**Kick-off: two-wheeled morphing inspection robot**

Our survey crews inspect plant rooms, cellars and yards before anyone goes in. We build our own field equipment, and we need a remote-controlled two-wheeled robot whose wheels change shape between level ground and stairs. We will build 30 a year.

**Movement**
- At least 4 m/s on level ground, and stairs with risers up to 180 mm.
- 360 W of installed traction power.
- Survive a fall of 180 mm, one stair, onto its wheels.

**Seeing**
- Standing still, raise a camera to at least 1.6 m within 20 s and look 40° below the horizontal.
- Carry a further 0.25 kg of sensors beside that camera.
- Watch for 10 hours without driving.
- Video and control over 800 m in the open.
- If the link drops, lower the camera and come to rest without falling over.

**Size and mass**
- Ready to roll: at most 750 mm long, 500 mm wide and 350 mm high, to fit the van's rack.
- In any wheel shape: at most 650 mm wide, for narrow stairs.
- At most 7 kg, so that one person carries it with the other kit.

**Environment and supply**
- −10 to 45 °C, in rain, splashes and mud.
- 14.8 V supply. It must charge from our present 16.8 V, 2 A chargers, which have a keyed two-pole M8 plug.

**Money**
- Parts and assembly at most €7,000 each, and at most €3,000 of tooling for the whole product.

**Making it**
We assemble and test in-house, with a small machine shop. Our regular suppliers cover sheet metal, machining, castings, plastic and metal printing, mouldings, rubber, composites, springs, gears, finishing and electronics.

The designer's answer:

## What stairs and a fall ask

I design for 5.44 kg. On a stair the weight can hang a full wheel radius from the axle: 5.44 × 9.81 × 0.15 / 2 = 4.0 N m for each wheel. The 180 mm fall brings 5.44 × 9.81 × 0.18 = 9.6 J, about 5 J a wheel. I estimate 2.5 kN at the ground under each wheel, of which 1.3 kN reaches the axle bearings. Both are still to be tested.

## A wheel that becomes a claw

| Question | Chosen | Rejected, and why |
|---|---|---|
| Climbing 180 mm | 300 mm wheel that opens into a two-ended claw | A plain wheel needs a radius above 180, so over 360 mm of height; 350 is allowed |
| Level ground | Two toothed segments fill the gaps between the claw's ends | The claw alone lets the axle sink about 60 mm twice a turn |
| Moving the segments | Fold outward by 90° | Sliding inward needs 104 mm of depth where the hub and servos sit |
| Raising the camera | The tail is the mast; the robot stands up | An upright mast on the level body must rise 1,250 mm out of 350 mm of height: at least four moving tubes |
| Mast stages | Three strokes of 385 | Two reach 150 + 507 + 770 = 1,427 mm, too low |
| Large plastic pieces | Sintered nylon | Moulds for the shells alone would exceed the tooling budget |

Each wheel has a fixed spoke with a rubber-treaded shoe at each end. The segments hinge along the spoke, 46 mm from its centreline. Folded, they stand 123 mm out from the wheel's inner face.

## Holding a segment open without power

A servo horn pulls each segment through a steel rod. Open, the horn stands 4° past dead centre and the rod's eye rests in an aluminium seat in the spoke, so ground loads bypass the servo. A 240 N outward knock on the rim acts 104 mm from the hinge and the rod 16.6 mm from it: 240 × 104 / 16.6 = 1.5 kN. On the seat's 5 × 15 mm back that is 20 MPa; sintered nylon yields at about 45, and some 30 on a 45 °C day.

## Four kinds of axis

| Axis | Needs | Has |
|---|---|---|
| Wheel | 4.0 N m on stairs | 4 rated, 8 peak |
| Fold | 0.2 kg × 9.81 × 0.104 = 0.2 N m | 1.4 N m rated at the horn |
| Mast cord | at most (0.54 + 0.25) × 9.81 × 3 = 23 N, cable reel 9 N, drag about 15 N | 80 N rated |
| Camera tilt | payload 0.08 N m with its centre at 33 mm, seal 0.03, plus the pod | 0.2 N m rated |

Each wheel has a 180 W motor with a 12:1 gearhead. A 39:23 spur pair brings 6,500 rpm down to 319, or 5.0 m/s. It also puts the motor beside the axle, whose 9.5 mm bore stays free for wires. A friction clutch in the gear slips at 2 × 0.11 × 3,700 × 0.0131 = 10.7 N m, above the peak torque, and spares the gearhead from shocks.

The axle bearings, a 6904 and a 6902, stand 30 mm apart with the wheel's mid-plane 37 mm outside. The outer one sees 1.3 × 67 / 30 = 2.9 kN in the fall, against a static rating of about 3.7.

Standing up needs no further motor: the body turns against the wheels. The moving tubes, head and payload ask at most (0.54 + 0.25) × 9.81 × 0.54 = 4.2 N m of the two drives' 8, which leaves 3.8 for the body itself.

## A mast drawn by one drum

Four square carbon tubes, 35 to 20 mm, nest in the tail and cannot twist. One braked gearmotor draws the second tube out and back; cords over pulleys move the other two by equal strokes. At 25 mm/s a stage, all three finish in 15.4 s. Nylon collars and pistons guide the tubes on milled lands. Springs keep the return cords taut, and rubber wipers keep out dirt.

## Pieces, materials and processes at 30 a year

| Pieces | Material and process | What it asks of the shape |
|---|---|---|
| Shells, spokes, segments, shoes, tail cover, mast collars and pistons, head, board boxes | PA12, sintered | Open backs for powder; fits milled or reamed |
| Carriers, motor plates, hubs | 6061, milled | Few set-ups |
| Axles; drum | 303 stainless; 6061, turned | Steps along one axis |
| Gear pair | 42CrMo4, hobbed, hardened | Ground bores |
| Hatch, end caps, hub plates, rod seats, arm clamp | 5052 sheet, laser-cut | Flat; only the clamp is bent |
| Rods, thrust washers | 304 stainless, laser-cut | Flat |
| Treads | Chloroprene, pressed | One well with a flat lid |
| Pulleys, hinge bushes; skid | Acetal, turned; laser-cut | Simple profiles |
| Foam gaskets; wipers and the mast's end gasket | EPDM foam; EPDM sheet, laser-cut | Flat |

The tread is the only moulded piece, and one mould serves all four. Nylon shells also let the antennas lie inside.

Motors, servos, bearings, seals, slip rings, carbon tubes, cable reel, cameras, radio, motor controllers and battery are bought.

## Wires through turning joints

A 14.8 V, 5 Ah pack feeds a fused power board with a MOSFET main switch. Wheel leads pass through a slip ring and the hollow axle to a small board in a shut box on the hub. A 3 mm cable runs up the mast, and a spring reel in the head keeps it taut. When a cold, hot or full battery refuses braking energy, a resistor on the arm clamp takes it.

## Rain out, heat out

The body has no cooling vents; a waterproof membrane in the hatch only evens out the pressure. Foam 1.5 mm thick lies in 1.0 mm gaps, squeezed by a third. Cruising loses about 20 W, which leaves through the motor plates, carriers and aluminium end caps. The mast drains and breathes through its own duct, past the electronics.

## Building and opening it

1. Build drives, wheels, head and mast on the bench.
2. Fit motor controllers, power board, radio and winch to the lower shell and lay in the mast.
3. Lower in both drives, tied together by the arm clamp, and screw down.
4. Screw the main board on top, plug in the harness with the lid off, then close the body.
5. Add end caps, hubs, wheels and hub boards, then battery and hatch.

The lid and the battery hatch have six screws each. Two screws free a mast collar and the tube it guides.

## Check against the brief

| Target | Verdict |
|---|---|
| 750 × 500 × 350 mm | Met: 681 × 441 × 300 |
| 650 mm wide in any shape | Met: 578 folded, about 582 in passing |
| 7 kg | Met: 5.44 kg design mass; adding up estimated masses gives 6.1, to be weighed |
| 4 m/s | Met by gearing: 5.0 |
| 180 mm risers | To be tested; the torque equals the rating at 5.44 kg and passes it at 6.1 kg (4.5 N m), with 8 N m at peak; if the thermistors cut in on a long flight, 17% more reduction gives 4.7 N m, enough with the payload, and still 4.3 m/s |
| 360 W | Met as installed: 2 × 180 W; each motor controller draws at most 10 A, so the pack feeds them 296 W |
| 1.6 m in 20 s, 40° down | Met in reach: 1.81 m, 15.4 s to extend, which leaves 4.6 s for standing up, and 45° down; standing up in that time and standing still at that height are to be tested |
| 0.25 kg payload | Met in carrying: the sensors are screwed to four blind M3 inserts, in a 24 mm square on the flat end of the camera pod's cap. They sit in bosses, as the cap's 1.8 mm wall alone would give a screw less than four turns. The cord bears 23 + 9 + 15 = 47 of its 80 N. Tilting asks 0.08 + 0.03 = 0.11 of 0.2 N m, which leaves 0.09 for a pod that turns about its own middle. Sensors that keep within the head's 68 mm circle clear the ground. The head has no plug for them: the mast cable's 12 cores are all taken (tilt servo 4, camera 3, microphone 3, speaker 2), so the sensors must bring their own battery and store or send their own readings; whether yours can is to be asked |
| 10 h watching | Not shown: 74 Wh / 10 h = 7.4 W, of which radio, cameras and lamps take 3 + 1.2 + 2 = 6.2 before boards, losses and a cold pack. The draw is to be measured at −10 °C, and if this one falls short, a larger pack fitted in a larger bay, as the present bay is full |
| 800 m link; coming to rest on link loss | To be tested; the antennas lie only about 125 mm above the ground, so a link budget comes first, with the operator's set, which isn't in the model yet. It may ask for higher antennas |
| 180 mm fall | Open: landing on the treads' outer edges brings 1.3 × 90 / 30 = 3.9 kN on the outer bearing, above its 3.7, and a fall on one wheel more. The clamp's tabs may yield slightly in a first flat fall. A stronger bearing and thicker tabs are to be sized, then tested |
| −10 to 45 °C, rain, mud | To be tested; charging only from 0 °C |
| 14.8 V, present chargers | Met: four cells, 14.8 V nominal and 4 × 4.2 = 16.8 V full; keyed two-pole M8 socket for 3 A |
| €7,000 and €3,000 | Not costed, so quotes for 30 a year are needed before release; sintering, laser-cut sheet, bought drives and a single mould serve it |

Trade-offs I accept:
- The raised head has about 15 mm of play.
- This is no robot to throw.
- The mast's wipers are not tight under water, so it must not swim.
- Full torque is for minutes; thermistors then cut it back.
- The hub boxes stand 8.5 mm outside the treads and take side knocks.

One I don't accept: the main switch cuts the drives at once, which a runaway robot needs, so an upright robot must be laid down first, or it falls on whoever presses the switch. A yellow label says so, and tells whoever has to stop the robot upright to hold it by the tail while pressing. The shell round the switch curves both ways, so the label lies on the round tail cover, about 60 mm from the switch and on its side, where the hand has to go. The label doesn't prevent the fall: a second button, which lays the robot down before it cuts the drives, has still to be added.

design.py (build123d, millimetres) builds the pieces and their assembly, and ends with product, the parts list, where each made piece names the folder of its shop programs. Its other words: bodies: what moves as one, the first standing still; joins: how the copies of a body hold; joints: a tree, each at 0 in the pose drawn; stops: copies that meet at the end of a range; loops: pins that close a linkage; couples: gears, screws, belts and cables; rolls: how it runs on the floor; rocks: how it rocks; cables: drawn only; order: each copy with the way it comes from, and how far; show: about six seconds of the product at work; along: threaded on before the wire is fixed; yearly: how many are made in a year; spec: the ratings, loads, sizes and flows of such a product; drives: what moves each axis; tools: tool points with their payload; balances: it walks, flies, swims or balances. Part 1 of 4:

FILE: design.py
"""DraganScout: a two-wheeled inspection robot with folding wheels and a telescopic tail."""

import functools
import math

from build123d import *


# ---- Wheel. Z points outward from its inner face, Y along the spoke
WHEEL_R = 150
WHEEL_T = 46
WHEEL_FACE = 166  # inner face from the middle of the robot
SPOKE_LEAN = (18, -34.5)  # right and left spoke, forward of upright
SPOKE_END = 110
HINGE_X, HINGE_Z = 46, 19
HINGE_GAP = 0.2
RIDGE_Z = 45
DISH_X = 85
WHEEL_WALL, SPOKE_WALL = 1.6, 1.8
ROOT_R = 133
LUG_ANGLES = (-31, 0, 31)
LUG_HALF = 8  # degrees
RIBS, RIB_LAND, RIB_DEPTH = 5, 1.4, 3.5  # the land in degrees
LUG_TAPER = 1.5  # the ribs fall away outside the hinge, so level ground presses a segment against the spoke
LUG_FOOT, LUG_WALL, LUG_RIB, FAN_R, STRUT_T = LUG_HALF + 1.5, 3, 2, 99, 3  # behind each lug three ribs meet at FAN_R, on a strut to the hinge face
POCKET_X, POCKET_Y = 98, 38
SLOT_Y, SLOT_W, SLOT_X, SLOT_Z = 48, 6, (72, 108), 30
KNUCKLE_R = 5
KNUCKLE_Y = (66, 78, 92)  # spoke's inner knuckle, then the segment's
KNUCKLE_PLAY = 0.45
PIN_D, PIN_L, PIN_DEPTH = 4, 45, 40
BUSH_D, BUSH_BORE, BUSH_FLANGE_D, BUSH_FLANGE = 6.05, 4.1, 9, 1
PIN_HOLE, BUSH_HOLE = 3.97, 5.97
BOSS_X, BOSS_Y, BOSS_Z = 40, 37, 44
HEXAGON_R, HEXAGON_T = 38, 3
WINDOW_X, WINDOW_Y = (-38, 17), 57
BACK_T, COVER_T = 2.5, 1.5
BACK_SCREWS = [(x, s * y) for x in (-39, 39) for y in (16, 49, 80) for s in (-1, 1)]
LUG_SCREW_R = 131
COVER_SCREWS = [(LUG_SCREW_R * math.cos(math.radians(a)), LUG_SCREW_R * math.sin(math.radians(a))) for a in LUG_ANGLES] + [(58, -101), (58, 101)]
TENON_X, TENON_Y, TENON_Z = 22, 136, (10, 30)
SHOE_R, SHOE_TIP, SHOE_SCREW_Y = 144, 83, 129
TREAD_HALF, TREAD_TIP = 36, 90  # degrees; half its length
GROOVES, GROOVE_PITCH, GROOVE_W, GROOVE_DEPTH = 11, 5.6, 3, 3.5
KEY_ANGLES, KEY_D = (-25.2, -14, 14, 25.2), 5
KNOB_R, KNOB_W, KNOB_H = 136.5, 8, 1.2  # the tread's blocks go on down both sides of the shoe

# ---- Fold drive, for the segment on -X
SERVO_AT = (-10, 2.6, 30)  # foot of the output axis
SERVO_L, SERVO_W, SERVO_H = 40, 20, 32
SERVO_FLANGE, SERVO_FLANGE_T = 23, 2.5
SERVO_HOLES = [(x, y) for x in (-14, 34) for y in (-5, 5)]
SPLINE_D, SPLINE_TOP = 5.9, 40.5
HORN_Y, HORN_R, HORN_ANGLE = (38.5, 46), 22, 173  # open, the horn stands 4 degrees past dead centre
ROD_EYE = (-70, 42)  # X and Z of the pivot on the segment
ROD_T, ROD_W, ROD_EYE_R = 3, 4, 4.2
SLEEVE_D, SLEEVE_FLANGE, SLEEVE_L = 4.5, 2, 5.3
ROD_Y = HORN_Y[1] + SLEEVE_FLANGE + 0.15
FORK_R, FORK_END, FORK_PLAY = 5.5, 65, 0.45  # the segment holds the rod's eye between two cheeks
FORK_PIN_D, FORK_PIN_L, FORK_PIN_Y, FORK_PIN_HOLE, ROD_BORE = 5, 20, 40, 4.97, 5.03
KEEPER_D, KEEPER_L, KEEPER_HOLE, KEEPER_DEPTH = 2, 10, 1.97, 15  # a cross pin keeps that pin from creeping out; it bears no load, and is driven on through to free it
KEEPER_Y, FORK_TOP = FORK_PIN_Y + FORK_PIN_L + KEEPER_D / 2 + 0.2, ROD_EYE[1] + FORK_R
ROD_SEAT_T, ROD_SEAT_BACK, ROD_SEAT_FLOOR = 5, -16, 18
SEAT_BED = [(-36.5, 10), (0, 10), (0, 24), (-15, 33), (-21, 33), (-36.5, 23)]  # the spoke's buttress behind that seat
SEAT_WEB, SEAT_WEB_T, SILL_Y = [(-HINGE_X, WINDOW_Y), (-10, WINDOW_Y), (-HINGE_X, 100)], 4, 28  # a web ties it to the hinge, and a sill under the window to the boss
SLEEVE_BORE = 3.1
CRANK_PIN = (SERVO_AT[0] + HORN_R * math.cos(math.radians(HORN_ANGLE)), SERVO_AT[2] + HORN_R * math.sin(math.radians(HORN_ANGLE)))
ROD_L = math.dist(CRANK_PIN, ROD_EYE)
FOLD = 90
SERVO_LEAD, GROMMET_D = (-24, 9), 9.5  # where a servo's wires come through the hub plate; their plug passes the hole
BOARD_T = 1.6

# ---- Black block on the hub plate: the board frame and its cap, which shut the hub board in
HUB_BLOCK, HUB_BLOCK_R, HUB_BLOCK_H, HUB_BLOCK_EDGE = (36, 56), 4, 10.5, 1
HUB_BOARD_SCREWS = [(x, y) for x in (-14, 14) for y in (-24, 24)]
HEAD_POCKET_R, HEAD_POCKET_DEPTH = 3, 1.4  # the screws' heads lie no higher than the cap's face
FRAME_FLOOR, BOARD_CAP_ROOF, BLOCK_PLAY = 3, 2.4, 0.3
HUB_BOARD, HUB_BOARD_R, HUB_BOARD_HOLES = (27, 40), 8, [(-9.5, 0), (9.5, 0)]
HUB_PLUGS, HUB_PLUG_MOUTH = {"feed": (2.5, 14), "servo": (-7.3, SERVO_LEAD[1])}, 3.3  # for the segment on -X; Pico-Lock sockets, whose wires run 1 above the board
FRAME_H = FRAME_FLOOR + BOARD_T + 1
BOARD_GASKET_W, BOARD_GASKET_T, BOARD_GASKET_SEAT = 2.5, 2, 1.4  # a foam ring in each half; the leads lie between the two
LEAD_NOTCH, FEED_GROOVE, FEED_WAY = (4.6, 2), (3.2, 1.8), [(-1, -1.2), (-8, 14), (-8, 37)]  # a feed runs out under the frame's shut floor, and turns back in at the seam
ROOF_POSTS, ROOF_POST_D, ROOF_POST_GAP = [(-5.5, -7), (5.5, 7)], 4, 0.2  # they pass through the board and back the cap's roof
CAP_PEG_D, CAP_PEG_H = 4.7, 1.5  # round each screw a peg locates the cap
PLUG_WAY, FRAME_PILOT_DEPTH = (27, 8), 4.9  # passes the slip ring's plugs, and then takes the frame's two spigots, in which the board's screws end blind

# ---- Hub
HUB_T, HUB_DISC, HUB_ARM = 4, 44, 14
HUB_PILOT, HUB_PILOT_H = 25, 8
HUB_DOG, HUB_DOG_H, DOG_SOCKET_D, DOG_SOCKET_H = 9, 6, 13, 8.5
HUB_SIDE_HOLES, HUB_EAR_HOLES = [(-33, 0), (33, 0)], [(7.5, 42), (-7.5, -42)]
HUB_HEX, HUB_WASHER = 15, (15, 24, 2.5)

# ---- Wheel drive. Z points outward from the middle of the robot
MODULE, GEAR_TEETH, PINION_TEETH, BACKLASH = 1, 39, 23, 0.06  # on its way in, the pinion passes the clutch's thrust washer by 0.5
MOTOR_X = MODULE * (GEAR_TEETH + PINION_TEETH) / 2
MOTOR_D, MOTOR_L, MOTOR_PILOT, MOTOR_SHAFT, MOTOR_SHAFT_L = 36, 86, 22, 8, 34
KEY_W, KEY_L, KEY_Z, KEY_SEAT, KEYWAY_W, KEYWAY_TO = 2, 12, 12, 2.8, 2.02, 5  # DIN 6885
MOTOR_HOLES = [(MOTOR_X + 14 * math.cos(math.radians(a)), 14 * math.sin(math.radians(a))) for a in range(45, 360, 90)]
PLATE_Z, PLATE_T = 117.5, 8
CARRIER_Z = PLATE_Z + PLATE_T
CARRIER_H, CARRIER_POCKET = 28, 22
CARRIER_NOSE_D, CARRIER_NOSE_H, CARRIER_TIP_D, CARRIER_TIP_H = 45, 32, 40, 36  # the end cap lies on the nose, round the tip, and sheds the drive's heat
CASE_R, CASE_ROOM_R = (24, 19.5), (21.5, 17.3)  # round the axle and round the motor
EAR_R, EAR_W, EAR_ANGLES = 30, 10, (68, 138, -138, -68)
CARRIER_EARS = [(EAR_R * math.cos(math.radians(a)), EAR_R * math.sin(math.radians(a))) for a in EAR_ANGLES]
UPPER_EARS, LOWER_EARS = CARRIER_EARS[:2], CARRIER_EARS[2:]  # as y and z of the body
CAP_REAR_SCREW = (45, 0)  # at the seam, on a spacer; it holds the end cap's long end down on its gasket
CAP_SCREWS = [*CARRIER_EARS, CAP_REAR_SCREW]
DOWELS, DOWEL_D, DOWEL_L, DOWEL_HOLE = [(33, -22), (33, 22)], 3, 10, 2.98
OUTER_BEARING, INNER_BEARING, PINION_BEARING, SEAL = (20, 37, 9), (15, 28, 7), (8, 16, 5), (20, 28, 4)
OUTER_BEARING_Z = CARRIER_Z + CARRIER_POCKET
LIP_D, PLATE_LIP_D, PLATE_SEAT = 26.5, 25, INNER_BEARING[2] + 0.1
OUTER_SEAT, INNER_SEAT, PINION_SEAT = OUTER_BEARING[1] - 0.02, INNER_BEARING[1] - 0.02, PINION_BEARING[1] - 0.01  # N7
PINION_SEAT_DEPTH, ANVIL_WAY = 4, 13  # through this hole an anvil backs the bearing's inner ring while the motor's shaft goes in; the bearing's own seals shut it
CARRIER_THREADS, DOWEL_DEPTH, LEAD_IN = (11, 10), 8, 0.4
CLUTCH_D, GEAR_BORE, GEAR_BUSH_L = 18, 20, 7
AXLE_Z, AXLE_END, AXLE_BORE = 112, 185, 9.5  # the bore passes a 3-way Pico-Lock plug
AXLE_THREAD_END, AXLE_FLANGE_Z, AXLE_FLANGE_T, AXLE_FLANGE_D, AXLE_COLLAR_D = 131, 145.1, 2, 33, 23
AXLE_NUT_D, AXLE_HEX, AXLE_HEX_D, AXLE_HEX_L = 14, HUB_HEX - 0.1, 17, 11.5
AXLE_FLATS, AXLE_FLATS_END = 15.2, 135.8
GEAR_W, FRICTION_T, DISC_SPRING_H, LOCK_NUT_H = 8, 0.8, 2.4, 3
THRUST_D, THRUST_T = 36, 4  # the disc spring bears on this washer with its rim, and the washer on the whole lining
GEAR_Z = AXLE_FLANGE_Z - FRICTION_T - GEAR_W
PINION_Z, PINION_HUB_D, PINION_HUB_L, PINION_W, PINION_SCREW_Z, PINION_FILLET = 128.8, 17, 7, 9, 3.5, 0.6
BRACKET_SCREWS = [(-8, -18.5), (-8, 18.5)]
SLIP_RING_D, SLIP_RING_L, SLIP_RING_Z, ROTOR_D, ROTOR_SLEEVE_L = 12.5, 19, 91, 5.9, 6

# ---- Body. Its origin is the middle of the axle, Y runs along the tail
ARM_L, SKID_R = 507, 38  # to the tilt axis, and from there to the ground
PITCH = math.degrees(math.asin((WHEEL_R - SKID_R) / ARM_L))  # nose up, with the skid on level ground
BODY_ROWS = [(0, 52, 100, 50), (40, 51.5, 96, 50), (80, 49.5, 83, 49.5), (120, 46, 68, 45.5), (156.5, 40, 57.5, 41)]  # x, nose, rear, half the height
BODY_END = BODY_ROWS[-1][0]
GASKET_T, GASKET_GAP = 1.5, 1  # closed-cell foam, and the gap that bosses leave for it
BODY_WALL, END_WALL, SEAM, RIM_W, RIM_T = 2, 3, GASKET_GAP / 2, 6, 2.4
CAP_T, CAP_R, CAP_BOSS_D = 1.5, (39.5, 26), 8
CAP_SPACER = (4.3, CAP_BOSS_D, END_WALL + GASKET_GAP)  # under the upper and rear screws, which leave the upper shell free
SADDLE_L, SADDLE_PLAY = 12, 0.3  # a saddle round each drive stiffens the lower end wall, which carries the wheel
SLOT_LAND_Z = 16  # the wall between the front spacer's slot and the carrier's nose ends in a land
EYE_X, EYE_Z, EYE_Y, EYE_T = 110, 15.5, -43, 2
EYE_SEAT = 2.3  # the insert laps 2 behind the eye's edge
EYE_SEAT_X = EYE_X + 2.2 * EYE_SEAT
EYE_PORTS = [(-44, 24), (0, 27), (44, 24)]  # x and bore
EYE_FLOOR, EYE_BACK = -36.5, -27
EYE_SCREWS, EYE_FOOT_Z = [(-76, -33), (76, -33)], -12
PANE_D, PANE_T = 22, 1.5
LENS_D, LENS_L, CAMERA_W, CAMERA_L, LAMP_D, LAMP_L = 14, 7.5, 19, 7, 20, 10
BELLY_Z, DECK_Z, DECK_T = -45, -19, 2
BAY_X, BAY_Y = 75.3, (-20.3, 42.3)
BATTERY, BATTERY_X, PAD_T, PAD_X = (136, 62, 22), 7, 4.5, (-48, 62)
BATTERY_PLUG, BATTERY_PLUG_AT = (8.2, 28, 15.8), (-69.3, 3, -36)  # XT60 pair; it lies loose on its leads and is drawn out of the bay to be parted
BATTERY_WAY = (9.4, 11)  # passes that plug
HATCH_X, HATCH_Y, HATCH_T, HATCH_Z, HATCH_BOSS_D = 86, (-25, 47), 1.5, BELLY_Z - GASKET_GAP, 6.5
VENT_AT = (-68, 11)
HATCH_LUGS = [(0, -26), (0, 48)]
HATCH_SCREWS = [(x, y) for x in (-81, 81) for y in (-12, 34)] + HATCH_LUGS
SHELL_SCREWS = [(s * x, y) for x, y in ((96, -26), (32, 81), (100, 61)) for s in (-1, 1)]
SHELL_SCREW_Z = -6
PANEL_Z, PANEL_Y, PANEL_T, PANEL_NUT_H = -15, 82, 4, 2
PANEL_PORTS = [(-76, 12, 14), (76, 8, 10)]  # x, thread and nut of the switch and the charge socket
ANTENNA, ANTENNA_AT = (25, 0.8, 8), (50.5, 74, -9)
MAIN_BOARD, MAIN_BOARD_AT = (124, 58), (0, 17, 37.6)  # face down on the arm clamp's standoffs, with every plug at an edge
MAIN_BOARD_HOLES = [(x, y) for x in (-57, 57) for y in (-25, 0)]
MAIN_PLUGS = {"power": (-54, 27), "right lamp": (-44, 27), "arm power": (-34, 27), "arm signal": (-21.5, 27), "home": (-10.5, 27), "camera": (-1, 27), "radio": (14, 27), "left lamp": (28.5, 27), "winch": (43, 27),
              "right slip ring": (-60, -12.5), "left slip ring": (60, -12.5), "right encoder": (-46, -27), "left encoder": (46, -27), "right signal": (-35, -27), "left signal": (35, -27),
              "thermistor": (-25, -27), "debug": (22, -27)}
POWER_PLUGS = {"battery": (-24.5, 4), "right drive": (-17, -12), "left drive": (9.5, -12), "main": (-6, -11.4), "switch": (17, 4.5), "charge": (26, -12), "resistor": (3, 13)}
POWER_BOARD, POWER_BOARD_AT = (62, 34), (-58, -6, -12)
POWER_BOARD_HOLES, BATTERY_PAD_PITCH = [(-27.5, -13), (27.5, 5), (15, 13)], 7.2
RESISTOR, RESISTOR_HOLE, RESISTOR_LEADS, RESISTOR_X = (21, 15.8, 5), 5.5, (4, 10.2), -103.5  # TO-247: body, hole from its end, length and pitch of the leads; on the clamp's wing
RADIO, RADIO_AT, RADIO_HOLES = (44, 24, 10), (58, -10, -12), [(-26, 0), (26, 0)]
CONTROLLER, CONTROLLER_AT, CONTROLLER_HOLES = (26, 34, 10), (99, 11, -33), [(0, -20.5), (0, 20.5)]

# ---- Tail
TAIL_D, TAIL_WALL, TAIL_LAP, BULKHEAD_T = 56, 1.2, 8, 2
TAIL_FLOAT, TAIL_SPIGOT_WALL, TAIL_HUB_L, TAIL_DRAIN_D = 2, 0.9, 14, 3  # the cover is bonded to the first tube at the neck, and grows and shrinks under the first collar's skirt
NECK_GASKET_T, NECK_GAP, NECK_EYE = 3, 2, 1.1  # the foam is squeezed 24% at -10 C and 41% at 45 C
COLLAR_D = (TAIL_D, 51, 45)
STOP_LABEL, STOP_LABEL_AT = (0.2, 40), 10  # thickness and length, and its distance from the cover's near end

# ---- Arm inside the tail, in the body's frame
TUBES, TUBE_L, TUBE_WALL, TUBE_START, STAGGER = (35, 30, 25, 20), 440, 1, 5, 13
STROKE = 385
SLEEVE_GRIP, SLIDE_PLAY, BOND = 14, 0.25, 0.15
LINER_L = TUBE_L - STAGGER - SLEEVE_GRIP - STROKE
GUIDE_PLAY, COLLAR_LAND, PISTON_LAND = 0.06, 3, 5  # the lands are milled to the measured tubes
PISTON_PLAY = 0.12  # a piston's nylon grows with warmth and damp, and its carbon tube does not
SOCKET_L, RIB_D, RIB_X, COLLAR_SCREW_L = 9, 1.2, 3.5, 8  # a tube's end in its collar, and the ribs that crush to a push fit
WIPER_T, WIPER_SEAT, WIPER_LAP, WIPER_GRIP = 0.5, 1, 1.5, 0.2
WIPER_FREE, WIPER_RELIEF = 1.8, 1  # the room behind a wiper's lip, across and deep
LAND_END = STAGGER - WIPER_SEAT - WIPER_RELIEF
CORD_D, PULLEY_D, PULLEY_PITCH_D, PULLEY_W, PULLEY_PIN = 0.8, 10, 9, 3, 2
PULLEY_BORE, PULLEY_GROOVE, PULLEY_PIN_HOLE = PULLEY_PIN + 0.1, 1.3, PULLEY_PIN + 0.05
CUP_D, CUP_BORE, CUP_L, CUP_FLOOR, CUP_EYE = 3.8, 2.6, 4.5, 1, 1  # a cord ends in a knot, potted in a cup
CUP_POCKET, SLIT, SHIM_ROOM, TURN_R = 4, 1.1, 2.5, 2.5  # a return cord turns round a nose in its collar, where its pocket has room for slit shims
CORD_SPRING, CORD_SPRING_FREE, CORD_SPRING_FLOOR = (4, 5.4, 9), 14.5, 1.8  # bore, outside and fitted length; it keeps 18 N in its loop
STOP_L, STOP_FLANGE, SPRING_SEAT = 9, 0.6, 0.8  # the cup in a spring lands on the piston before the spring can take a set
OUT_X, BACK_X = (0, 6.5, 0), (7, -6.2)  # planes of the out and return cords
CABLE_D, CABLE_WAY_D, CABLE_SLOT = 3, 10.5, (5, 11)  # both pass the cable's 6-way GH plug, and its smaller Pico-Clasp
TUBE_GASKET_T, TUBE_GASKET_SQUEEZE, SUMP_Y = 1, 0.15, 1.5
SUMP_FACE = TUBE_START + TUBE_GASKET_SQUEEZE - TUBE_GASKET_T
DRAIN_D, DRAIN_X, DRAIN_Z, DRAIN_Y = 4, 13.5, (-14, -17.8), -29.5
CHEEK, CHEEK_Y = 10, (7, 67)  # two square bars bonded to the first tube's sides; the clamp's screws bear on them, and not on the tube
CLAMP_Z, CLAMP_T = TUBES[0] / 2 + 0.5, 3
CRADLE_END, CRADLE_TOP = 70, CLAMP_Z - CHEEK
CLAMP_SCREWS = [(s * (TUBES[0] + CHEEK) / 2, y) for s in (-1, 1) for y in (CHEEK_Y[0] + CHEEK / 2, CHEEK_Y[1] - CHEEK / 2)]
TIE_Y, TIE_TOP, TIE_BEND_R, STANDOFF_D = (5.5, 23), 34, 3, 4.2  # the clamp's wings tie both drives together
RESISTOR_AT = (RESISTOR_X, sum(TIE_Y) / 2, CLAMP_Z + CLAMP_T)
NECK_END = 110
DRUM_Y, DRUM_Z, DRUM_PITCH_D, DRUM_FLANGE_D = -10, 16, 18, 22
DRUM_X, DRUM_BARREL, DRUM_FLANGE_T, DRUM_DIVIDER, DRUM_HUB_D, DRUM_HUB_L = -5, 8, 1.5, 1, 13, 5  # a barrel for each cord takes its 8.1 turns in one layer
DRUM_L = 2 * (DRUM_BARREL + DRUM_FLANGE_T) + DRUM_DIVIDER + DRUM_HUB_L
DRUM_SCREW_Z = DRUM_L - DRUM_HUB_L / 2
DRUM_BORE, DRUM_EYE_R, DRUM_EYE_D = 4.02, 9.3, 1.2
DRUM_PIN_X, DRUM_PIN_L, DRUM_ARM_X = -25, 30, (-25, -20)
WINCH_X, WINCH_WALL, WINCH_D, WINCH_L, WINCH_HOLE_R = 25.5, 3, 22, 64, 8.5
WINCH_SHAFT, WINCH_SHAFT_L, WINCH_FLAT = 4, 20, 1.5
RETURN_X = DRUM_X + DRUM_FLANGE_T + DRUM_BARREL + DRUM_DIVIDER + 1  # in line with the return cord's last turn: the piston leads it on at 1 degree all along the stroke
RETURN_SWEEP, RETURN_SLIT = DRUM_BARREL - 1.5, 0.3  # it moves so far along a slot in the cradle and a slit in the gasket
HOME_AT = (-9, -9)  # x and z of the home switch

# ---- Head. Its origin is on the tilt axis
HEAD_R, HEAD_X, HEAD_WALL, POD_X, HEAD_CAP_L = 34, 60, 1.8, 26, 12
HEAD_BACK = TUBE_START + TUBE_L + 3 * STAGGER - ARM_L  # where the last tube ends
HEAD_BEARING, HEAD_SEAL, HEAD_BEARING_SEAT, POD_JOURNAL = (25, 37, 7), (30, 37, 4), 37.04, 25.06
HEAD_BEARING_X = POD_X - 1 - HEAD_BEARING[2]
HEAD_BOSS_D, HEAD_BOSS_X, HEAD_LIP_D = 43, (HEAD_BEARING_X - 1.5, POD_X - 1 + HEAD_SEAL[2]), 33.5  # it holds bearing and seal, and reaches into the pod
SPIGOT, SPIGOT_L, SPIGOT_WAY = TUBES[3] - 2 * (TUBE_WALL + BOND), 22, (12.5, 7)
HEAD_CAP_SCREW_R, POD_CAMERA_X, POD_FLOOR = 27, 43, 29.5
POD_HUB_X, POD_WEB_X, POD_SHOULDER_D, POD_LAND_X = HEAD_BEARING_X - 0.4, HEAD_BOSS_X[1] + 1, 28, POD_X + 0.5
HEAD_WAY_R, HEAD_WAY_W, HEAD_WAY_ARC = 8.5, 4.6, 50  # the camera's lead and its plug pass through the journal
TILT, TILT_SERVO_X, TILT_SERVO_HOLES, TILT_SHAFT, TILT_SHAFT_TOP = 135, POD_X - 37.5, (-8.5, 19.5), 4.8, 33.5
TILT_BAR_X, TILT_BAR_W = (TILT_SERVO_X + 20, TILT_SERVO_X + 25), 19  # the servo's seat; behind it the camera's lead lies in a loose coil
COUPLING_D, COUPLING_L, COUPLING_SPLINE = 9, 5.5, 3.5
REEL_D, REEL_T, REEL_AT, REEL_BEND = 46, 22, (-35, -19), 9  # x and y of its base, and the bend that leads the cable to it
REEL_TRAVEL, REEL_LEAD = 1300, 650  # the stages draw 3 x 385 off the reel, and the run to the main board takes 590 with the arm in
HEAD_PLUG, MICROPHONE_AT = (16, 4.5, 12), (0, -20)
POD_MOUNT = [(x, y) for x in (-12, 12) for y in (-12, 12)]  # blind inserts in the pod cap's flat end, for the sensors; their screws may reach 7 deep
SKID_T, SKID_TOP, SKID_NOSE, SKID_HEEL = 15, -26, (-48, -27.5), 25  # its nose lies flush with the tail, so stair edges slide by
SKID_SCREWS, SKID_SCREW_Z = (-12, 12), SKID_TOP - 3.5

PILOT = {2.2: 1.7, 2.9: 2.3, 4.2: 3.3}  # holes for thread-forming screws
CUT = Mode.SUBTRACT
LOW = (Align.CENTER, Align.CENTER, Align.MIN)


# ---------------------------------------------------------------- Features
def polar(r, angle):
    return (r * math.cos(math.radians(angle)), r * math.sin(math.radians(angle)))


def block(x, y, z, mode=Mode.ADD):
    """A box between two values on each axis."""
    with Locations((sum(x) / 2, sum(y) / 2, sum(z) / 2)):
        Box(abs(x[1] - x[0]), abs(y[1] - y[0]), abs(z[1] - z[0]), mode=mode)


def rounds(d, places, span, mode=Mode.ADD, along="z"):
    """Bosses or holes along an axis, at places on the two other axes."""
    middle = sum(span) / 2
    points = [{"x": (middle, a, b), "y": (a, middle, b), "z": (a, b, middle)}[along] for a, b in places]
    with Locations(*points):
        Cylinder(d / 2, abs(span[1] - span[0]), rotation={"x": (0, 90, 0), "y": (90, 0, 0), "z": (0, 0, 0)}[along], mode=mode)


def outline(points, plane=Plane.XY):
    with BuildSketch(plane) as sketch:
        with BuildLine():
            Polyline(*points, close=True)
        make_face()
    return sketch.sketch


def turned(points, mode=Mode.ADD):
    """Revolves a profile of (diameter, z) about Z."""
    revolve(outline([(d / 2, z) for d, z in points], Plane.XZ), Axis.Z, mode=mode)


def across(points, y, mode=Mode.ADD):
    """Extrudes a section of (x, z) between two values of Y."""
    extrude(outline(points, Plane.XZ.offset(-y[0])), y[1] - y[0], dir=(0, 1, 0), mode=mode)


def square(side, corner, y, mode=Mode.ADD):
    """A square with round corners, extruded between two values of Y."""
    with BuildSketch(Plane.XZ.offset(-y[0])) as sketch:
        RectangleRounded(side, side, corner)
    extrude(sketch.sketch, y[1] - y[0], dir=(0, 1, 0), mode=mode)


def egg(radii, distance):
    """Two circles on the X axis and the tangents between them."""
    slant = math.degrees(math.acos((radii[0] - radii[1]) / distance))
    (ax, ay), (bx, by) = polar(radii[0], slant), polar(radii[1], slant)
    with BuildSketch() as sketch:
        with BuildLine():
            ThreePointArc((ax, ay), (-radii[0], 0), (ax, -ay))
            Line((ax, -ay), (distance + bx, -by))
            ThreePointArc((distance + bx, -by), (distance + radii[1], 0), (distance + bx, by))
            Line((distance + bx, by), (ax, ay))
        make_face()
    return sketch.sketch


def ring(bore, outside, height):
    with BuildPart() as part:
        Cylinder(outside / 2, height, align=LOW)
        Cylinder(bore / 2, height, align=LOW, mode=CUT)
    return part.part


# ---------------------------------------------------------------- Wheel
def gable(inset):
    """The spoke's section; inset by a wall it is the room inside, open at the back."""
    x, drop, back = HINGE_X - HINGE_GAP - inset, inset * 1.16, -1 if inset else 0
    eave = HINGE_Z - drop + inset * (RIDGE_Z - HINGE_Z) / HINGE_X
    return [(-x, back), (x, back), (x, eave), (2, RIDGE_Z - drop), (-2, RIDGE_Z - drop), (-x, eave)]


def make_spoke():
    wall, hinges = SPOKE_WALL, [(-HINGE_X, HINGE_Z), (HINGE_X, HINGE_Z)]
    first, second, third = KNUCKLE_Y
    with BuildPart() as room:
        across(gable(wall), (wall - SPOKE_END, SPOKE_END - wall))
        block((wall - BOSS_X, BOSS_X - wall), (wall - BOSS_Y, BOSS_Y - wall), (0, BOSS_Z - HEXAGON_T))
        rounds(7, BACK_SCREWS, (BACK_T, BOSS_Z), CUT)
        for x, y in BACK_SCREWS:
            block((x, math.copysign(HINGE_X, x)), (y - 1, y + 1), (BACK_T, HINGE_Z + 4), CUT)
        for x, y in HUB_SIDE_HOLES:  # a rib carries the middle lug's strut on to the hub's dog
            rib, side = (y - STRUT_T, y + STRUT_T), math.copysign(HINGE_X, x)
            rounds(11, [(x, y)], (DOG_SOCKET_H, BOSS_Z), CUT)
            block((x, side), rib, (DOG_SOCKET_H, HINGE_Z + 4), CUT)
            block((x + math.copysign(DOG_SOCKET_D / 2 + 0.3, x), side), rib, (BACK_T, DOG_SOCKET_H), CUT)
        for s in (-1, 1):
            block((-HINGE_X, HINGE_X), (s * WINDOW_Y, s * (WINDOW_Y + wall)), (BACK_T, RIDGE_Z), CUT)
            rounds(2 * KNUCKLE_R + 5, hinges, (s * WINDOW_Y, s * SPOKE_END), CUT, "y")
            extrude(outline([(s * x, s * y) for x, y in SEAT_WEB], Plane.XY.offset(HINGE_Z)), SEAT_WEB_T, dir=(0, 0, -1), mode=CUT)
            block((-s * HINGE_X, s * SEAT_BED[0][0]), (s * SILL_Y, s * WINDOW_Y), (SEAT_BED[0][1], RIDGE_Z), CUT)
            block((2.5 - TENON_X, TENON_X - 2.5), (s * 100, s * (SHOE_SCREW_Y - 6)), (TENON_Z[0] + 2.5, TENON_Z[1] - 2.5))
            for x in (-TENON_X + 1.25, TENON_X - 1.25):  # ribs behind the tenon
                block((x - 0.75, x + 0.75), (s * WINDOW_Y, s * SPOKE_END), (BACK_T, RIDGE_Z), CUT)
    with BuildPart() as spoke:
        across(gable(0), (-SPOKE_END, SPOKE_END))
        block((-BOSS_X, BOSS_X), (-BOSS_Y, BOSS_Y), (0, BOSS_Z))
        block((-3, 3), (-BOSS_Y, BOSS_Y), (BOSS_Z, WHEEL_T), CUT)
        block((-TENON_X, TENON_X), (-TENON_Y, TENON_Y), TENON_Z)
        chamfer([e for group in (0, -1) for e in spoke.edges().group_by(Axis.Y)[group]], 1)
        add(room.part, mode=CUT)
        with BuildSketch(Plane.XY.offset(BOSS_Z - HEXAGON_T)):
            RegularPolygon(HEXAGON_R + 0.4, 6)
        extrude(amount=HEXAGON_T + 2, mode=CUT)
        for s in (-1, 1):
            block([s * x for x in WINDOW_X], (s * BOSS_Y, s * WINDOW_Y), (HINGE_Z + 2, WHEEL_T), CUT)
            rounds(2 * KNUCKLE_R, hinges, (s * first, s * SPOKE_END), along="y")
            rounds(2 * KNUCKLE_R + 0.8, hinges, (s * (second - KNUCKLE_PLAY), s * (third + BUSH_FLANGE + KNUCKLE_PLAY)), CUT, "y")
            rounds(PIN_HOLE, hinges, (s * (SPOKE_END - PIN_DEPTH), s * SPOKE_END), CUT, "y")
            across([(s * x, z) for x, z in SEAT_BED], sorted((s * ROD_Y, s * (WINDOW_Y + wall))))
            block((s * WINDOW_X[0], s * (ROD_SEAT_BACK + BOND)), (s * ROD_Y, s * (ROD_Y + ROD_SEAT_T + BOND)), (ROD_SEAT_FLOOR - BOND, WHEEL_T), CUT)
        rounds(PILOT[2.9], BACK_SCREWS, (0, 11), CUT)
        rounds(4.5, HUB_SIDE_HOLES, (0, BOSS_Z), CUT)
        rounds(PILOT[4.2], [(0, -SHOE_SCREW_Y), (0, SHOE_SCREW_Y)], TENON_Z, CUT)
    return spoke.part


def make_spoke_back():
    holes, (ox, oy, oz) = HUB_SIDE_HOLES + HUB_EAR_HOLES, SERVO_AT
    with BuildPart() as back:
        Box(2 * (HINGE_X - SPOKE_WALL - 0.5), 2 * (SPOKE_END - SPOKE_WALL - 0.3), BACK_T, align=LOW)
        rounds(HUB_PILOT + 6, [(0, 0)], (0, HUB_PILOT_H))
        rounds(DOG_SOCKET_D, holes, (0, DOG_SOCKET_H))
        for sx in (-1, 1):  # posts for the servos
            for sy in (-1, 1):
                block((sx * (SERVO_L / 2 + 0.3), sx * 28), (sy * 15, sy * (oy + SERVO_FLANGE)), (0, oz + SERVO_W / 2))
            block((sx * 23, sx * 25), (-15, 15), (0, 18))
        for s in (-1, 1):
            block((-21, 21), (s * 19, s * 21), (0, 18))
            rounds(PILOT[2.9], [(s * (ox + x), oz + y) for x, y in SERVO_HOLES], (s * 15, s * (oy + SERVO_FLANGE)), CUT, "y")
        rounds(HUB_PILOT + 0.3, [(0, 0)], (0, HUB_PILOT_H), CUT)
        rounds(HUB_DOG + 0.4, holes, (0, HUB_DOG_H + 0.2), CUT)
        rounds(4.5, holes, (0, DOG_SOCKET_H), CUT)
        rounds(3.3, BACK_SCREWS, (0, BACK_T), CUT)
    return back.part


def segment_outline(ribbed):
    """Three lugs on the root circle, between two straight ends."""
    pitch = (2 * LUG_HALF - RIB_LAND) / (RIBS - 1)
    foot, end = LUG_FOOT, SPOKE_END - 2 * KNUCKLE_PLAY
    with BuildSketch() as sketch:
        with BuildLine():
            for lug in LUG_ANGLES:
                start = lug - LUG_HALF
                if ribbed:
                    steps = ((WHEEL_R, 0), (WHEEL_R, RIB_LAND), (WHEEL_R - RIB_DEPTH, RIB_LAND + 0.6), (WHEEL_R - RIB_DEPTH, pitch - 0.6))
                    crest = [polar(r, start + k * pitch + a) for k in range(RIBS) for r, a in steps][:-2]
                else:
                    crest = [polar(WHEEL_R - RIB_DEPTH, a) for a in (start - 0.3, lug, lug + LUG_HALF + 0.3)]
                Polyline(polar(ROOT_R, lug - foot), *crest, polar(ROOT_R, lug + foot))
            for a, b in zip(LUG_ANGLES, LUG_ANGLES[1:]):
                RadiusArc(polar(ROOT_R, a + foot), polar(ROOT_R, b - foot), -ROOT_R)
            x = HINGE_X + HINGE_GAP
            Polyline(polar(ROOT_R, LUG_ANGLES[-1] + foot), (DISH_X, end), (x, end), (x, -end), (DISH_X, -end), polar(ROOT_R, LUG_ANGLES[0] - foot))
        make_face()
    return sketch.sketch


def segment_room(inset):
    with BuildSketch() as sketch:
        add(segment_outline(False))
        offset(amount=-inset, kind=Kind.INTERSECTION)
    return sketch.sketch


def lug_ribs():
    """Each lug has a thick crest and a wall across its foot. Ribs from its flanks and its middle fan in to a strut, which ends on the hinge face."""
    def web(a, b, thickness):
        with Locations((Vector(a) + Vector(b)) / 2):
            SlotCenterToCenter(math.dist(a, b), thickness, rotation=math.degrees(math.atan2(b[1] - a[1], b[0] - a[0])))

    with BuildSketch() as sketch:
        for lug in LUG_ANGLES:
            apex, feet = polar(FAN_R, lug), [polar(ROOT_R - 1, lug + s * (LUG_FOOT - 0.4)) for s in (-1, 1)]
            for end in (*feet, polar(WHEEL_R, lug)):
                web(apex, end, LUG_RIB)
            web(*feet, LUG_RIB)
            web(apex, (HINGE_X, apex[1]), STRUT_T)
    return sketch.sketch


def make_segment():
    wall, hinge, (ex, ez) = WHEEL_WALL, [(HINGE_X, HINGE_Z)], (-ROD_EYE[0], ROD_EYE[1])
    first, second, third = KNUCKLE_Y
    span, far, drop, eye, fork = (-SPOKE_END, SPOKE_END), WHEEL_R + 5, wall * 1.22, [(ex, ez)], (-FORK_END, -POCKET_Y)
    with BuildPart() as room:
        with BuildSketch():
            add(segment_room(wall))
            Circle(WHEEL_R - RIB_DEPTH - LUG_WALL, mode=Mode.INTERSECT)
        extrude(amount=WHEEL_T - wall)
        extrude(segment_room(wall), COVER_T)
        across([(HINGE_X, HINGE_Z - drop), (DISH_X + 0.6, WHEEL_T - wall), (DISH_X + 0.6, far), (HINGE_X, far)], span, CUT)
        block((0, POCKET_X + wall), (-POCKET_Y - wall, POCKET_Y + wall), (HINGE_Z - wall, WHEEL_T), CUT)
        block((SLOT_X[0] - wall, SLOT_X[1] + wall), (POCKET_Y, SLOT_Y + SLOT_W / 2 + wall), (SLOT_Z - wall, WHEEL_T), CUT)
        rounds(7, COVER_SCREWS, (COVER_T, WHEEL_T), CUT)
        extrude(Pos(0, 0, COVER_T) * lug_ribs(), WHEEL_T, mode=CUT)
        for s in (-1, 1):  # ribs and the backing of the hinge
            rounds(2 * KNUCKLE_R + 5, hinge, (s * (first - 3), s * SPOKE_END), CUT, "y")
            block((0, far), (s * 84, s * 85.4), (COVER_T, WHEEL_T), CUT)
    with BuildPart() as segment:
        extrude(segment_outline(True), WHEEL_T)
        turned([(2 * (WHEEL_R + LUG_TAPER / 5), HINGE_Z - 5), (2 * far, HINGE_Z - 5), (2 * far, WHEEL_T), (2 * (WHEEL_R - LUG_TAPER), WHEEL_T)], CUT)
        across([(HINGE_X, HINGE_Z), (DISH_X, WHEEL_T), (DISH_X, far), (HINGE_X, far)], span, CUT)
        block((0, POCKET_X), (-POCKET_Y, POCKET_Y), (HINGE_Z, WHEEL_T), CUT)
        block(SLOT_X, (SLOT_Y - SLOT_W / 2, SLOT_Y + SLOT_W / 2), (SLOT_Z, WHEEL_T), CUT)
        with BuildPart():  # the fork's cheeks run back into the outer face
            rounds(2 * FORK_R, eye, fork, along="y")
            across([(ex - FORK_R, ez), (ex - 8, ez - 12.5), (DISH_X, WHEEL_T - 1), (DISH_X, WHEEL_T), (ex + 0.5, ez + FORK_R - 0.02)], fork)
            block((0, ex + ROD_EYE_R + 1), (-ROD_Y - ROD_T - FORK_PLAY, FORK_PLAY - ROD_Y), (0, far), CUT)
        add(room.part, mode=CUT)
        for s in (-1, 1):
            rounds(2 * KNUCKLE_R + 0.8, hinge, (s * (first - 2 * KNUCKLE_PLAY), s * SPOKE_END), CUT, "y")
            rounds(2 * KNUCKLE_R, hinge, (s * second, s * third), along="y")
            across([(HINGE_X + HINGE_GAP, HINGE_Z), (HINGE_X + HINGE_GAP, HINGE_Z - 7), (HINGE_X + 7, HINGE_Z - 2), (HINGE_X + 12, HINGE_Z + 8), (HINGE_X + 2.8, HINGE_Z + 4)], sorted((s * second, s * third)))
            rounds(BUSH_HOLE, hinge, (s * second, s * third), CUT, "y")
        rounds(FORK_PIN_HOLE, eye, (-FORK_END, -FORK_PIN_Y), CUT, "y")
        rounds(KEEPER_HOLE, [(ex, -KEEPER_Y)], (FORK_TOP - KEEPER_DEPTH, far), CUT)
        rounds(3, eye, fork, CUT, "y")  # to drive the pin out
        rounds(PILOT[2.9], COVER_SCREWS, (0, 11), CUT)
    return segment.part


def make_segment_cover():
    with BuildPart() as cover:
        extrude(segment_room(WHEEL_WALL + 0.25), COVER_T)
        rounds(3.3, COVER_SCREWS, (0, COVER_T), CUT)
    return cover.part


def shoe_outline():
    """The core under the tread, with grooves for its keys."""
    corner = polar(SHOE_R, 90 - TREAD_HALF + 1.5)
    with BuildSketch() as sketch:
        with BuildLine():
            ThreePointArc(corner, (0, SHOE_R), (-corner[0], corner[1]))
            Polyline(corner, (SHOE_TIP, SPOKE_END), (-SHOE_TIP, SPOKE_END), (-corner[0], corner[1]))
        make_face()
        with Locations(*[polar(SHOE_R - 0.5, 90 + a) for a in KEY_ANGLES]):
            Circle(KEY_D / 2, mode=CUT)
    return sketch.sketch


def make_shoe():
    with BuildPart() as pockets:
        rounds(2 * (SHOE_R - 4.5), [(0, 0)], (1.8, WHEEL_T - 1.8))
        for x in (-HINGE_X, -TENON_X - 1.2, TENON_X + 1.2, HINGE_X):  # the outer ribs keep the hinge pins in
            block((x - 1, x + 1), (0, WHEEL_R), (0, WHEEL_T), CUT)
        block((-TENON_X - 1, TENON_X + 1), (0, WHEEL_R), (TENON_Z[0] - 2.5, TENON_Z[1] + 2.3), CUT)
        rounds(13, [(0, SHOE_SCREW_Y)], (0, TENON_Z[0]), CUT)
        block((-6.5, 6.5), (SHOE_SCREW_Y, WHEEL_R), (0, TENON_Z[0]), CUT)
        block((-WHEEL_R, WHEEL_R), (-WHEEL_R, SPOKE_END - 1), (0, WHEEL_T), CUT)
    with BuildPart() as shoe:
        extrude(shoe_outline(), WHEEL_T)
        add(pockets.part, mode=CUT)
        for z, way in ((0, -1), (WHEEL_T, 1)):
            with BuildSketch(Plane.XY.offset(z)):
                with PolarLocations(KNOB_R, GROOVES + 1, 90 - GROOVE_PITCH * GROOVES / 2, GROOVE_PITCH * (GROOVES + 1)):
                    RectangleRounded(KNOB_W, KNOB_W, 2)
            extrude(amount=way * KNOB_H)
        block((-TENON_X - 0.2, TENON_X + 0.2), (SPOKE_END - 1, TENON_Y + 0.5), (TENON_Z[0], TENON_Z[1] + 0.3), CUT)
        rounds(PIN_D + 1, [(-HINGE_X, HINGE_Z), (HINGE_X, HINGE_Z)], (SPOKE_END - 1, SPOKE_END + PIN_L - PIN_DEPTH + 0.4), CUT, "y")
        rounds(4.6, [(0, SHOE_SCREW_Y)], (0, TENON_Z[0]), CUT)
        rounds(9, [(0, SHOE_SCREW_Y)], (-KNOB_H, 6), CUT)
    return shoe.part


def tread_outline():
    corner = polar(WHEEL_R, 90 - TREAD_HALF)
    with BuildSketch() as sketch:
        with BuildLine():
            ThreePointArc(corner, (0, WHEEL_R), (-corner[0], corner[1]))
            for s in (-1, 1):
                ThreePointArc((s * corner[0], corner[1]), (s * (TREAD_TIP + 0.5), SPOKE_END + 6), (s * (TREAD_TIP - 2), SPOKE_END))
            Line((2 - TREAD_TIP, SPOKE_END), (TREAD_TIP - 2, SPOKE_END))
        make_face()
        add(shoe_outline(), mode=CUT)
        with PolarLocations(WHEEL_R, GROOVES, 90 - GROOVE_PITCH * (GROOVES - 1) / 2, GROOVE_PITCH * GROOVES):
            RectangleRounded(2 * GROOVE_DEPTH, GROOVE_W, 0.8, mode=CUT)
    return sketch.sketch


def make_tread():
    with BuildPart() as tread:
        extrude(tread_outline(), WHEEL_T)
    return tread.part


def hub_outline():
    with BuildSketch() as sketch:
        Circle(HUB_DISC / 2)
        for x, y in (HUB_SIDE_HOLES[1], HUB_EAR_HOLES[0]):
            SlotCenterToCenter(2 * math.hypot(x, y), HUB_ARM, rotation=math.degrees(math.atan2(y, x)))
        fillet([v for v in sketch.vertices() if abs(math.hypot(v.X, v.Y) - HUB_DISC / 2) < 0.01], 6)
    return sketch.sketch


def make_hub():
    holes = HUB_SIDE_HOLES + HUB_EAR_HOLES
    with BuildPart() as hub:
        extrude(hub_outline(), -HUB_T)
        rounds(HUB_PILOT, [(0, 0)], (0, HUB_PILOT_H))
        rounds(HUB_DOG, holes, (0, HUB_DOG_H))
        chamfer([e for z in (HUB_DOG_H, HUB_PILOT_H) for e in hub.edges().filter_by_position(Axis.Z, z, z)], LEAD_IN)
        rounds(4, holes, (-HUB_T, HUB_DOG_H), CUT)
        with BuildSketch(Plane.XY.offset(-HUB_T)):
            RegularPolygon(HUB_HEX / 2, 6, major_radius=False)
        extrude(amount=HUB_T + HUB_PILOT_H, mode=CUT)
    return hub.part

def make_hub_plate():
    with BuildPart() as plate:
        with BuildSketch() as sketch:
            RegularPolygon(HEXAGON_R, 6)
            fillet(sketch.vertices(), 2)
            RectangleRounded(*PLUG_WAY, 2, mode=CUT)
            with Locations(SERVO_LEAD, (-SERVO_LEAD[0], -SERVO_LEAD[1])):
                Circle(GROMMET_D / 2, mode=CUT)
        extrude(amount=HEXAGON_T)
        rounds(4.5, HUB_SIDE_HOLES, (0, HEXAGON_T), CUT)
        rounds(2.5, HUB_BOARD_SCREWS, (0, HEXAGON_T), CUT)
    return plate.part


def make_grommet():
    bore, lip, top = 4, GROMMET_D + 2, HEXAGON_T
    with BuildPart() as grommet:
        turned([(bore, -0.8), (lip, -0.8), (lip, 0), (GROMMET_D, 0), (GROMMET_D, top), (lip, top), (lip, top + 0.8), (bore, top + 0.8)])
    return grommet.part


def round_board(more, z=0):
    """The hub board's outline, grown by so much a side."""
    with BuildSketch(Plane.XY.offset(z)) as sketch:
        RectangleRounded(*[side + 2 * more for side in HUB_BOARD], HUB_BOARD_R + more)
    return sketch.sketch


def block_seam(z, way):
    """Sinks a gasket's seat in one half of the block, and notches the rim outside it for the four leads."""
    extrude(round_board(2 * BLOCK_PLAY + BOARD_GASKET_W, z), way * BOARD_GASKET_SEAT, mode=CUT)
    half, depth = LEAD_NOTCH[0] / 2, (z, z + way * LEAD_NOTCH[1] / 2)
    for s in (-1, 1):
        x, y = s * HUB_PLUGS["feed"][0], s * HUB_PLUGS["servo"][1]
        block((x - half, x + half), (0, s * HUB_BLOCK[1]), depth, CUT)
        block((0, -s * HUB_BLOCK[0]), (y - half, y + half), depth, CUT)


def make_board_frame():
    """A tray with a shut floor. Its rim and posts lead a knock on the cap past the board, into the hub plate."""
    post_top, peg_top = HUB_BLOCK_H - BOARD_CAP_ROOF - ROOF_POST_GAP, FRAME_H + CAP_PEG_H
    with BuildPart() as frame:
        with BuildSketch():
            RectangleRounded(*HUB_BLOCK, HUB_BLOCK_R)
        extrude(amount=FRAME_H)
        extrude(round_board(BLOCK_PLAY, FRAME_FLOOR), FRAME_H, mode=CUT)
        block_seam(FRAME_H, -1)
        rounds(PLUG_WAY[1] - 2 * BLOCK_PLAY, HUB_BOARD_HOLES, (-HEXAGON_T, 0))
        rounds(ROOF_POST_D, ROOF_POSTS, (FRAME_FLOOR, post_top))
        rounds(CAP_PEG_D, HUB_BOARD_SCREWS, (FRAME_H, peg_top))
        chamfer([e for z in (-HEXAGON_T, post_top, peg_top) for e in frame.edges().filter_by_position(Axis.Z, z - 0.01, z + 0.01)], LEAD_IN)
        with BuildSketch():
            for a, b in zip(FEED_WAY, FEED_WAY[1:]):
                for s in (-1, 1):
                    with Locations((Vector(a) + Vector(b)) * s / 2):
                        SlotCenterToCenter(math.dist(a, b), FEED_GROOVE[0], rotation=math.degrees(math.atan2(b[1] - a[1], b[0] - a[0])))
        extrude(amount=FEED_GROOVE[1], mode=CUT)
        rounds(2.9, HUB_BOARD_SCREWS, (0, peg_top), CUT)
        rounds(PILOT[2.2], HUB_BOARD_HOLES, (FRAME_FLOOR - FRAME_PILOT_DEPTH, FRAME_FLOOR), CUT)
    return frame.part


def make_board_cap():
    """It seats on the frame's rim all round. Its screws pass outside the gaskets."""
    height, pocket = HUB_BLOCK_H - FRAME_H, 4 * HEAD_POCKET_R
    with BuildPart() as cap:
        with BuildSketch():
            RectangleRounded(*HUB_BLOCK, HUB_BLOCK_R)
        extrude(amount=height)
        chamfer(cap.edges().group_by(Axis.Z)[-1], HUB_BLOCK_EDGE)
        extrude(round_board(BLOCK_PLAY), height - BOARD_CAP_ROOF, mode=CUT)
        block_seam(0, 1)
        with BuildSketch(Plane.XY.offset(height)):
            with Locations(*[(x + math.copysign(HEAD_POCKET_R, x), y + math.copysign(HEAD_POCKET_R, y)) for x, y in HUB_BOARD_SCREWS]):
                RectangleRounded(pocket, pocket, HEAD_POCKET_R)
        extrude(amount=-HEAD_POCKET_DEPTH, mode=CUT)
        rounds(CAP_PEG_D + 2 * BLOCK_PLAY, HUB_BOARD_SCREWS, (0, CAP_PEG_H + BLOCK_PLAY), CUT)
        rounds(2.9, HUB_BOARD_SCREWS, (0, height), CUT)
    return cap.part


def make_board_gasket():
    with BuildPart() as seal:
        extrude(round_board(BLOCK_PLAY + BOARD_GASKET_W), BOARD_GASKET_T)
        extrude(round_board(BLOCK_PLAY), BOARD_GASKET_T, mode=CUT)
    return seal.part


def board(size, holes, d, corner):
    with BuildPart() as part:
        with BuildSketch():
            RectangleRounded(*size, corner)
        extrude(amount=BOARD_T)
        rounds(d, holes, (0, BOARD_T), CUT)
    return part.part


def make_hub_board():
    with BuildPart() as part:
        add(board(HUB_BOARD, HUB_BOARD_HOLES, 2.7, HUB_BOARD_R))
        rounds(ROOF_POST_D + 2 * BLOCK_PLAY, ROOF_POSTS, (0, BOARD_T), CUT)
    return part.part


def make_rod():
    with BuildPart() as rod:
        with BuildSketch() as sketch:
            with Locations((0, 0), (ROD_L, 0)):
                Circle(ROD_EYE_R)
            with Locations((ROD_L / 2, 0)):
                Rectangle(ROD_L, ROD_W)
            fillet([v for v in sketch.vertices() if abs(abs(v.Y) - ROD_W / 2) < 0.01], 4)
        extrude(amount=ROD_T)
        rounds(SLEEVE_D, [(0, 0)], (0, ROD_T), CUT)
        rounds(ROD_BORE, [(ROD_L, 0)], (0, ROD_T), CUT)
    return rod.part


def make_rod_seat():
    """Past dead centre the rod's eye lands in it, and the segment's loads go into the spoke instead of the servo. It is bedded in epoxy against the eye."""
    rim = [Vector(CRANK_PIN) + Vector(polar(ROD_EYE_R, a)) for a in (-115, -60, HORN_ANGLE - 180)]
    with BuildPart() as seat:
        with BuildSketch():
            with BuildLine():
                ThreePointArc(*rim)
                Polyline(rim[2], rim[2] + Vector(1.5, 3.5), (ROD_SEAT_BACK, SEAT_BED[3][1]), (ROD_SEAT_BACK, ROD_SEAT_FLOOR), (rim[0].X, ROD_SEAT_FLOOR), rim[0])
            make_face()
        extrude(amount=ROD_SEAT_T)
    return seat.part


def sleeve_profile():
    d = SLEEVE_D - 0.06
    return [(6.5, 0), (6.5, SLEEVE_FLANGE), (d, SLEEVE_FLANGE), (d, SLEEVE_L)]


def make_pivot_sleeve():
    with BuildPart() as sleeve:
        turned([(SLEEVE_BORE, 0), *sleeve_profile(), (SLEEVE_BORE, SLEEVE_L)])
    return sleeve.part


def bush_profile():
    length = KNUCKLE_Y[2] - KNUCKLE_Y[1]
    return [(BUSH_D - 0.6, 0), (BUSH_D, 0.5), (BUSH_D, length), (BUSH_FLANGE_D, length), (BUSH_FLANGE_D, length + BUSH_FLANGE)]


def make_hinge_bush():
    """Its flange lies between two knuckles, so it cannot creep out."""
    with BuildPart() as bush:
        turned([(BUSH_BORE, 0), *bush_profile(), (BUSH_BORE, bush_profile()[-1][1])])
    return bush.part


def make_fold_servo():
    """Standard servo case, holes at 48 x 10."""
    with BuildPart() as servo:
        block((-10, SERVO_L - 10), (-SERVO_W / 2, SERVO_W / 2), (0, SERVO_H))
        fillet(servo.edges().filter_by(Axis.Z), 1.5)
        block((-17, SERVO_L - 3), (-9, 9), (SERVO_FLANGE, SERVO_FLANGE + SERVO_FLANGE_T))
        rounds(13, [(0, 0)], (SERVO_H, SERVO_H + 2.5))
        rounds(3.4, SERVO_HOLES, (0, SERVO_H), CUT)
        rounds(SPLINE_D + 0.1, [(0, 0)], (SERVO_H - 6, SPLINE_TOP), CUT)
    return servo.part


def make_fold_servo_output():
    """25-tooth servo spline."""
    with BuildPart() as output:
        rounds(SPLINE_D, [(0, 0)], (SERVO_H - 5.9, SPLINE_TOP))
        rounds(3, [(0, 0)], (SPLINE_TOP - 6, SPLINE_TOP), CUT)
    return output.part


def make_horn():
    height = HORN_Y[1] - HORN_Y[0]
    with BuildPart() as horn:
        with BuildSketch(Plane.XY.offset(height - 5)):
            add(egg((8.5, 4), HORN_R))
        extrude(amount=5)
        rounds(17, [(0, 0)], (0, height - 5))
        rounds(SPLINE_D, [(0, 0)], (0, SERVO_AT[1] + SPLINE_TOP - HORN_Y[0]), CUT)
        rounds(3.2, [(0, 0)], (0, height), CUT)
        rounds(3, [(HORN_R, 0)], (0, height), CUT)
    return horn.part


# ---------------------------------------------------------------- Wheel drive
def case_outline():
    """The outline that the carrier and the motor plate share."""
    with BuildSketch() as sketch:
        add(egg(CASE_R, MOTOR_X))
        for angle in EAR_ANGLES:
            with Locations(polar(0.75 * EAR_R, angle)):
                SlotCenterToCenter(EAR_R / 2, EAR_W, rotation=angle)
        with Locations(*DOWELS):
            Circle(4)
        offset(amount=5.5)
        offset(amount=-5.5)
    return sketch.sketch


def make_carrier():
    """Seats to ISO 492 for a 6904 bearing and for a sealed 688 that bears the pinion's far end, and to DIN 3760 for a 20 x 28 x 4 seal."""
    shoulder, seal, floor = CARRIER_POCKET + OUTER_BEARING[2], CARRIER_TIP_H - SEAL[2], CARRIER_POCKET + PINION_SEAT_DEPTH
    with BuildPart() as carrier:
        extrude(case_outline(), CARRIER_H)
        rounds(CARRIER_NOSE_D, [(0, 0)], (CARRIER_H, CARRIER_NOSE_H))
        rounds(CARRIER_TIP_D, [(0, 0)], (CARRIER_NOSE_H, CARRIER_TIP_H))
        extrude(egg(CASE_ROOM_R, MOTOR_X), CARRIER_POCKET, mode=CUT)
        turned([(0, CARRIER_POCKET), (OUTER_SEAT + 2 * LEAD_IN, CARRIER_POCKET), (OUTER_SEAT, CARRIER_POCKET + LEAD_IN), (OUTER_SEAT, shoulder), (LIP_D, shoulder), (LIP_D, seal),
                (SEAL[1], seal), (SEAL[1], CARRIER_TIP_H - LEAD_IN), (SEAL[1] + 2 * LEAD_IN, CARRIER_TIP_H), (0, CARRIER_TIP_H)], CUT)
        rounds(PINION_SEAT, [(MOTOR_X, 0)], (CARRIER_POCKET, floor), CUT)
        with Locations((MOTOR_X, 0, CARRIER_POCKET)):
            Cone(PINION_SEAT / 2 + LEAD_IN, PINION_SEAT / 2, LEAD_IN, align=LOW, mode=CUT)
        rounds(ANVIL_WAY, [(MOTOR_X, 0)], (floor, CARRIER_H), CUT)
        rounds(4, CARRIER_EARS, (0, CARRIER_THREADS[0]), CUT)
        rounds(4, CARRIER_EARS, (CARRIER_H - CARRIER_THREADS[1], CARRIER_H), CUT)
        rounds(3.3, CARRIER_EARS, (0, CARRIER_H), CUT)
        rounds(4, [CAP_REAR_SCREW], (CARRIER_POCKET, CARRIER_H), CUT)
        rounds(DOWEL_HOLE, DOWELS, (0, DOWEL_DEPTH), CUT)
    return carrier.part


def make_motor_plate():
    """Seat for a 6902 bearing, and the face of a 36 mm gearhead."""
    floor = PLATE_T - PLATE_SEAT
    with BuildPart() as plate:
        extrude(case_outline(), PLATE_T)
        turned([(0, 0), (PLATE_LIP_D, 0), (PLATE_LIP_D, floor), (INNER_SEAT, floor), (INNER_SEAT, PLATE_T - LEAD_IN), (INNER_SEAT + 2 * LEAD_IN, PLATE_T), (0, PLATE_T)], CUT)
        rounds(MOTOR_PILOT, [(MOTOR_X, 0)], (0, PLATE_T), CUT)
        rounds(3.4, MOTOR_HOLES, (0, PLATE_T), CUT)
        rounds(4.5, CARRIER_EARS, (0, PLATE_T), CUT)
        rounds(DOWEL_D + 0.02, DOWELS, (0, PLATE_T), CUT)
        rounds(3, BRACKET_SCREWS, (0, PLATE_T), CUT)
    return plate.part


def axle_profile():
    """Diameters from the inner end to the wheel's nut."""
    small, large, hub = INNER_BEARING[0], OUTER_BEARING[0], WHEEL_FACE - HUB_T
    flange, nut = AXLE_FLANGE_Z + AXLE_FLANGE_T, hub + AXLE_HEX_L
    steps = [(small - 1, AXLE_Z), (small, AXLE_Z + 0.5), (small, CARRIER_Z), (CLUTCH_D - 1, CARRIER_Z), (CLUTCH_D, CARRIER_Z + 0.5), (CLUTCH_D, AXLE_FLANGE_Z), (AXLE_FLANGE_D, AXLE_FLANGE_Z),
             (AXLE_FLANGE_D, flange), (AXLE_COLLAR_D, flange), (AXLE_COLLAR_D, OUTER_BEARING_Z), (large, OUTER_BEARING_Z), (large, hub - 0.8), (large - 0.5, hub), (AXLE_HEX_D, hub),
             (AXLE_HEX_D, nut - 0.8), (AXLE_HEX_D - 1.6, nut), (AXLE_NUT_D, nut), (AXLE_NUT_D, AXLE_END - 0.7), (AXLE_NUT_D - 1.4, AXLE_END)]
    return [(d, z - AXLE_Z) for d, z in steps]
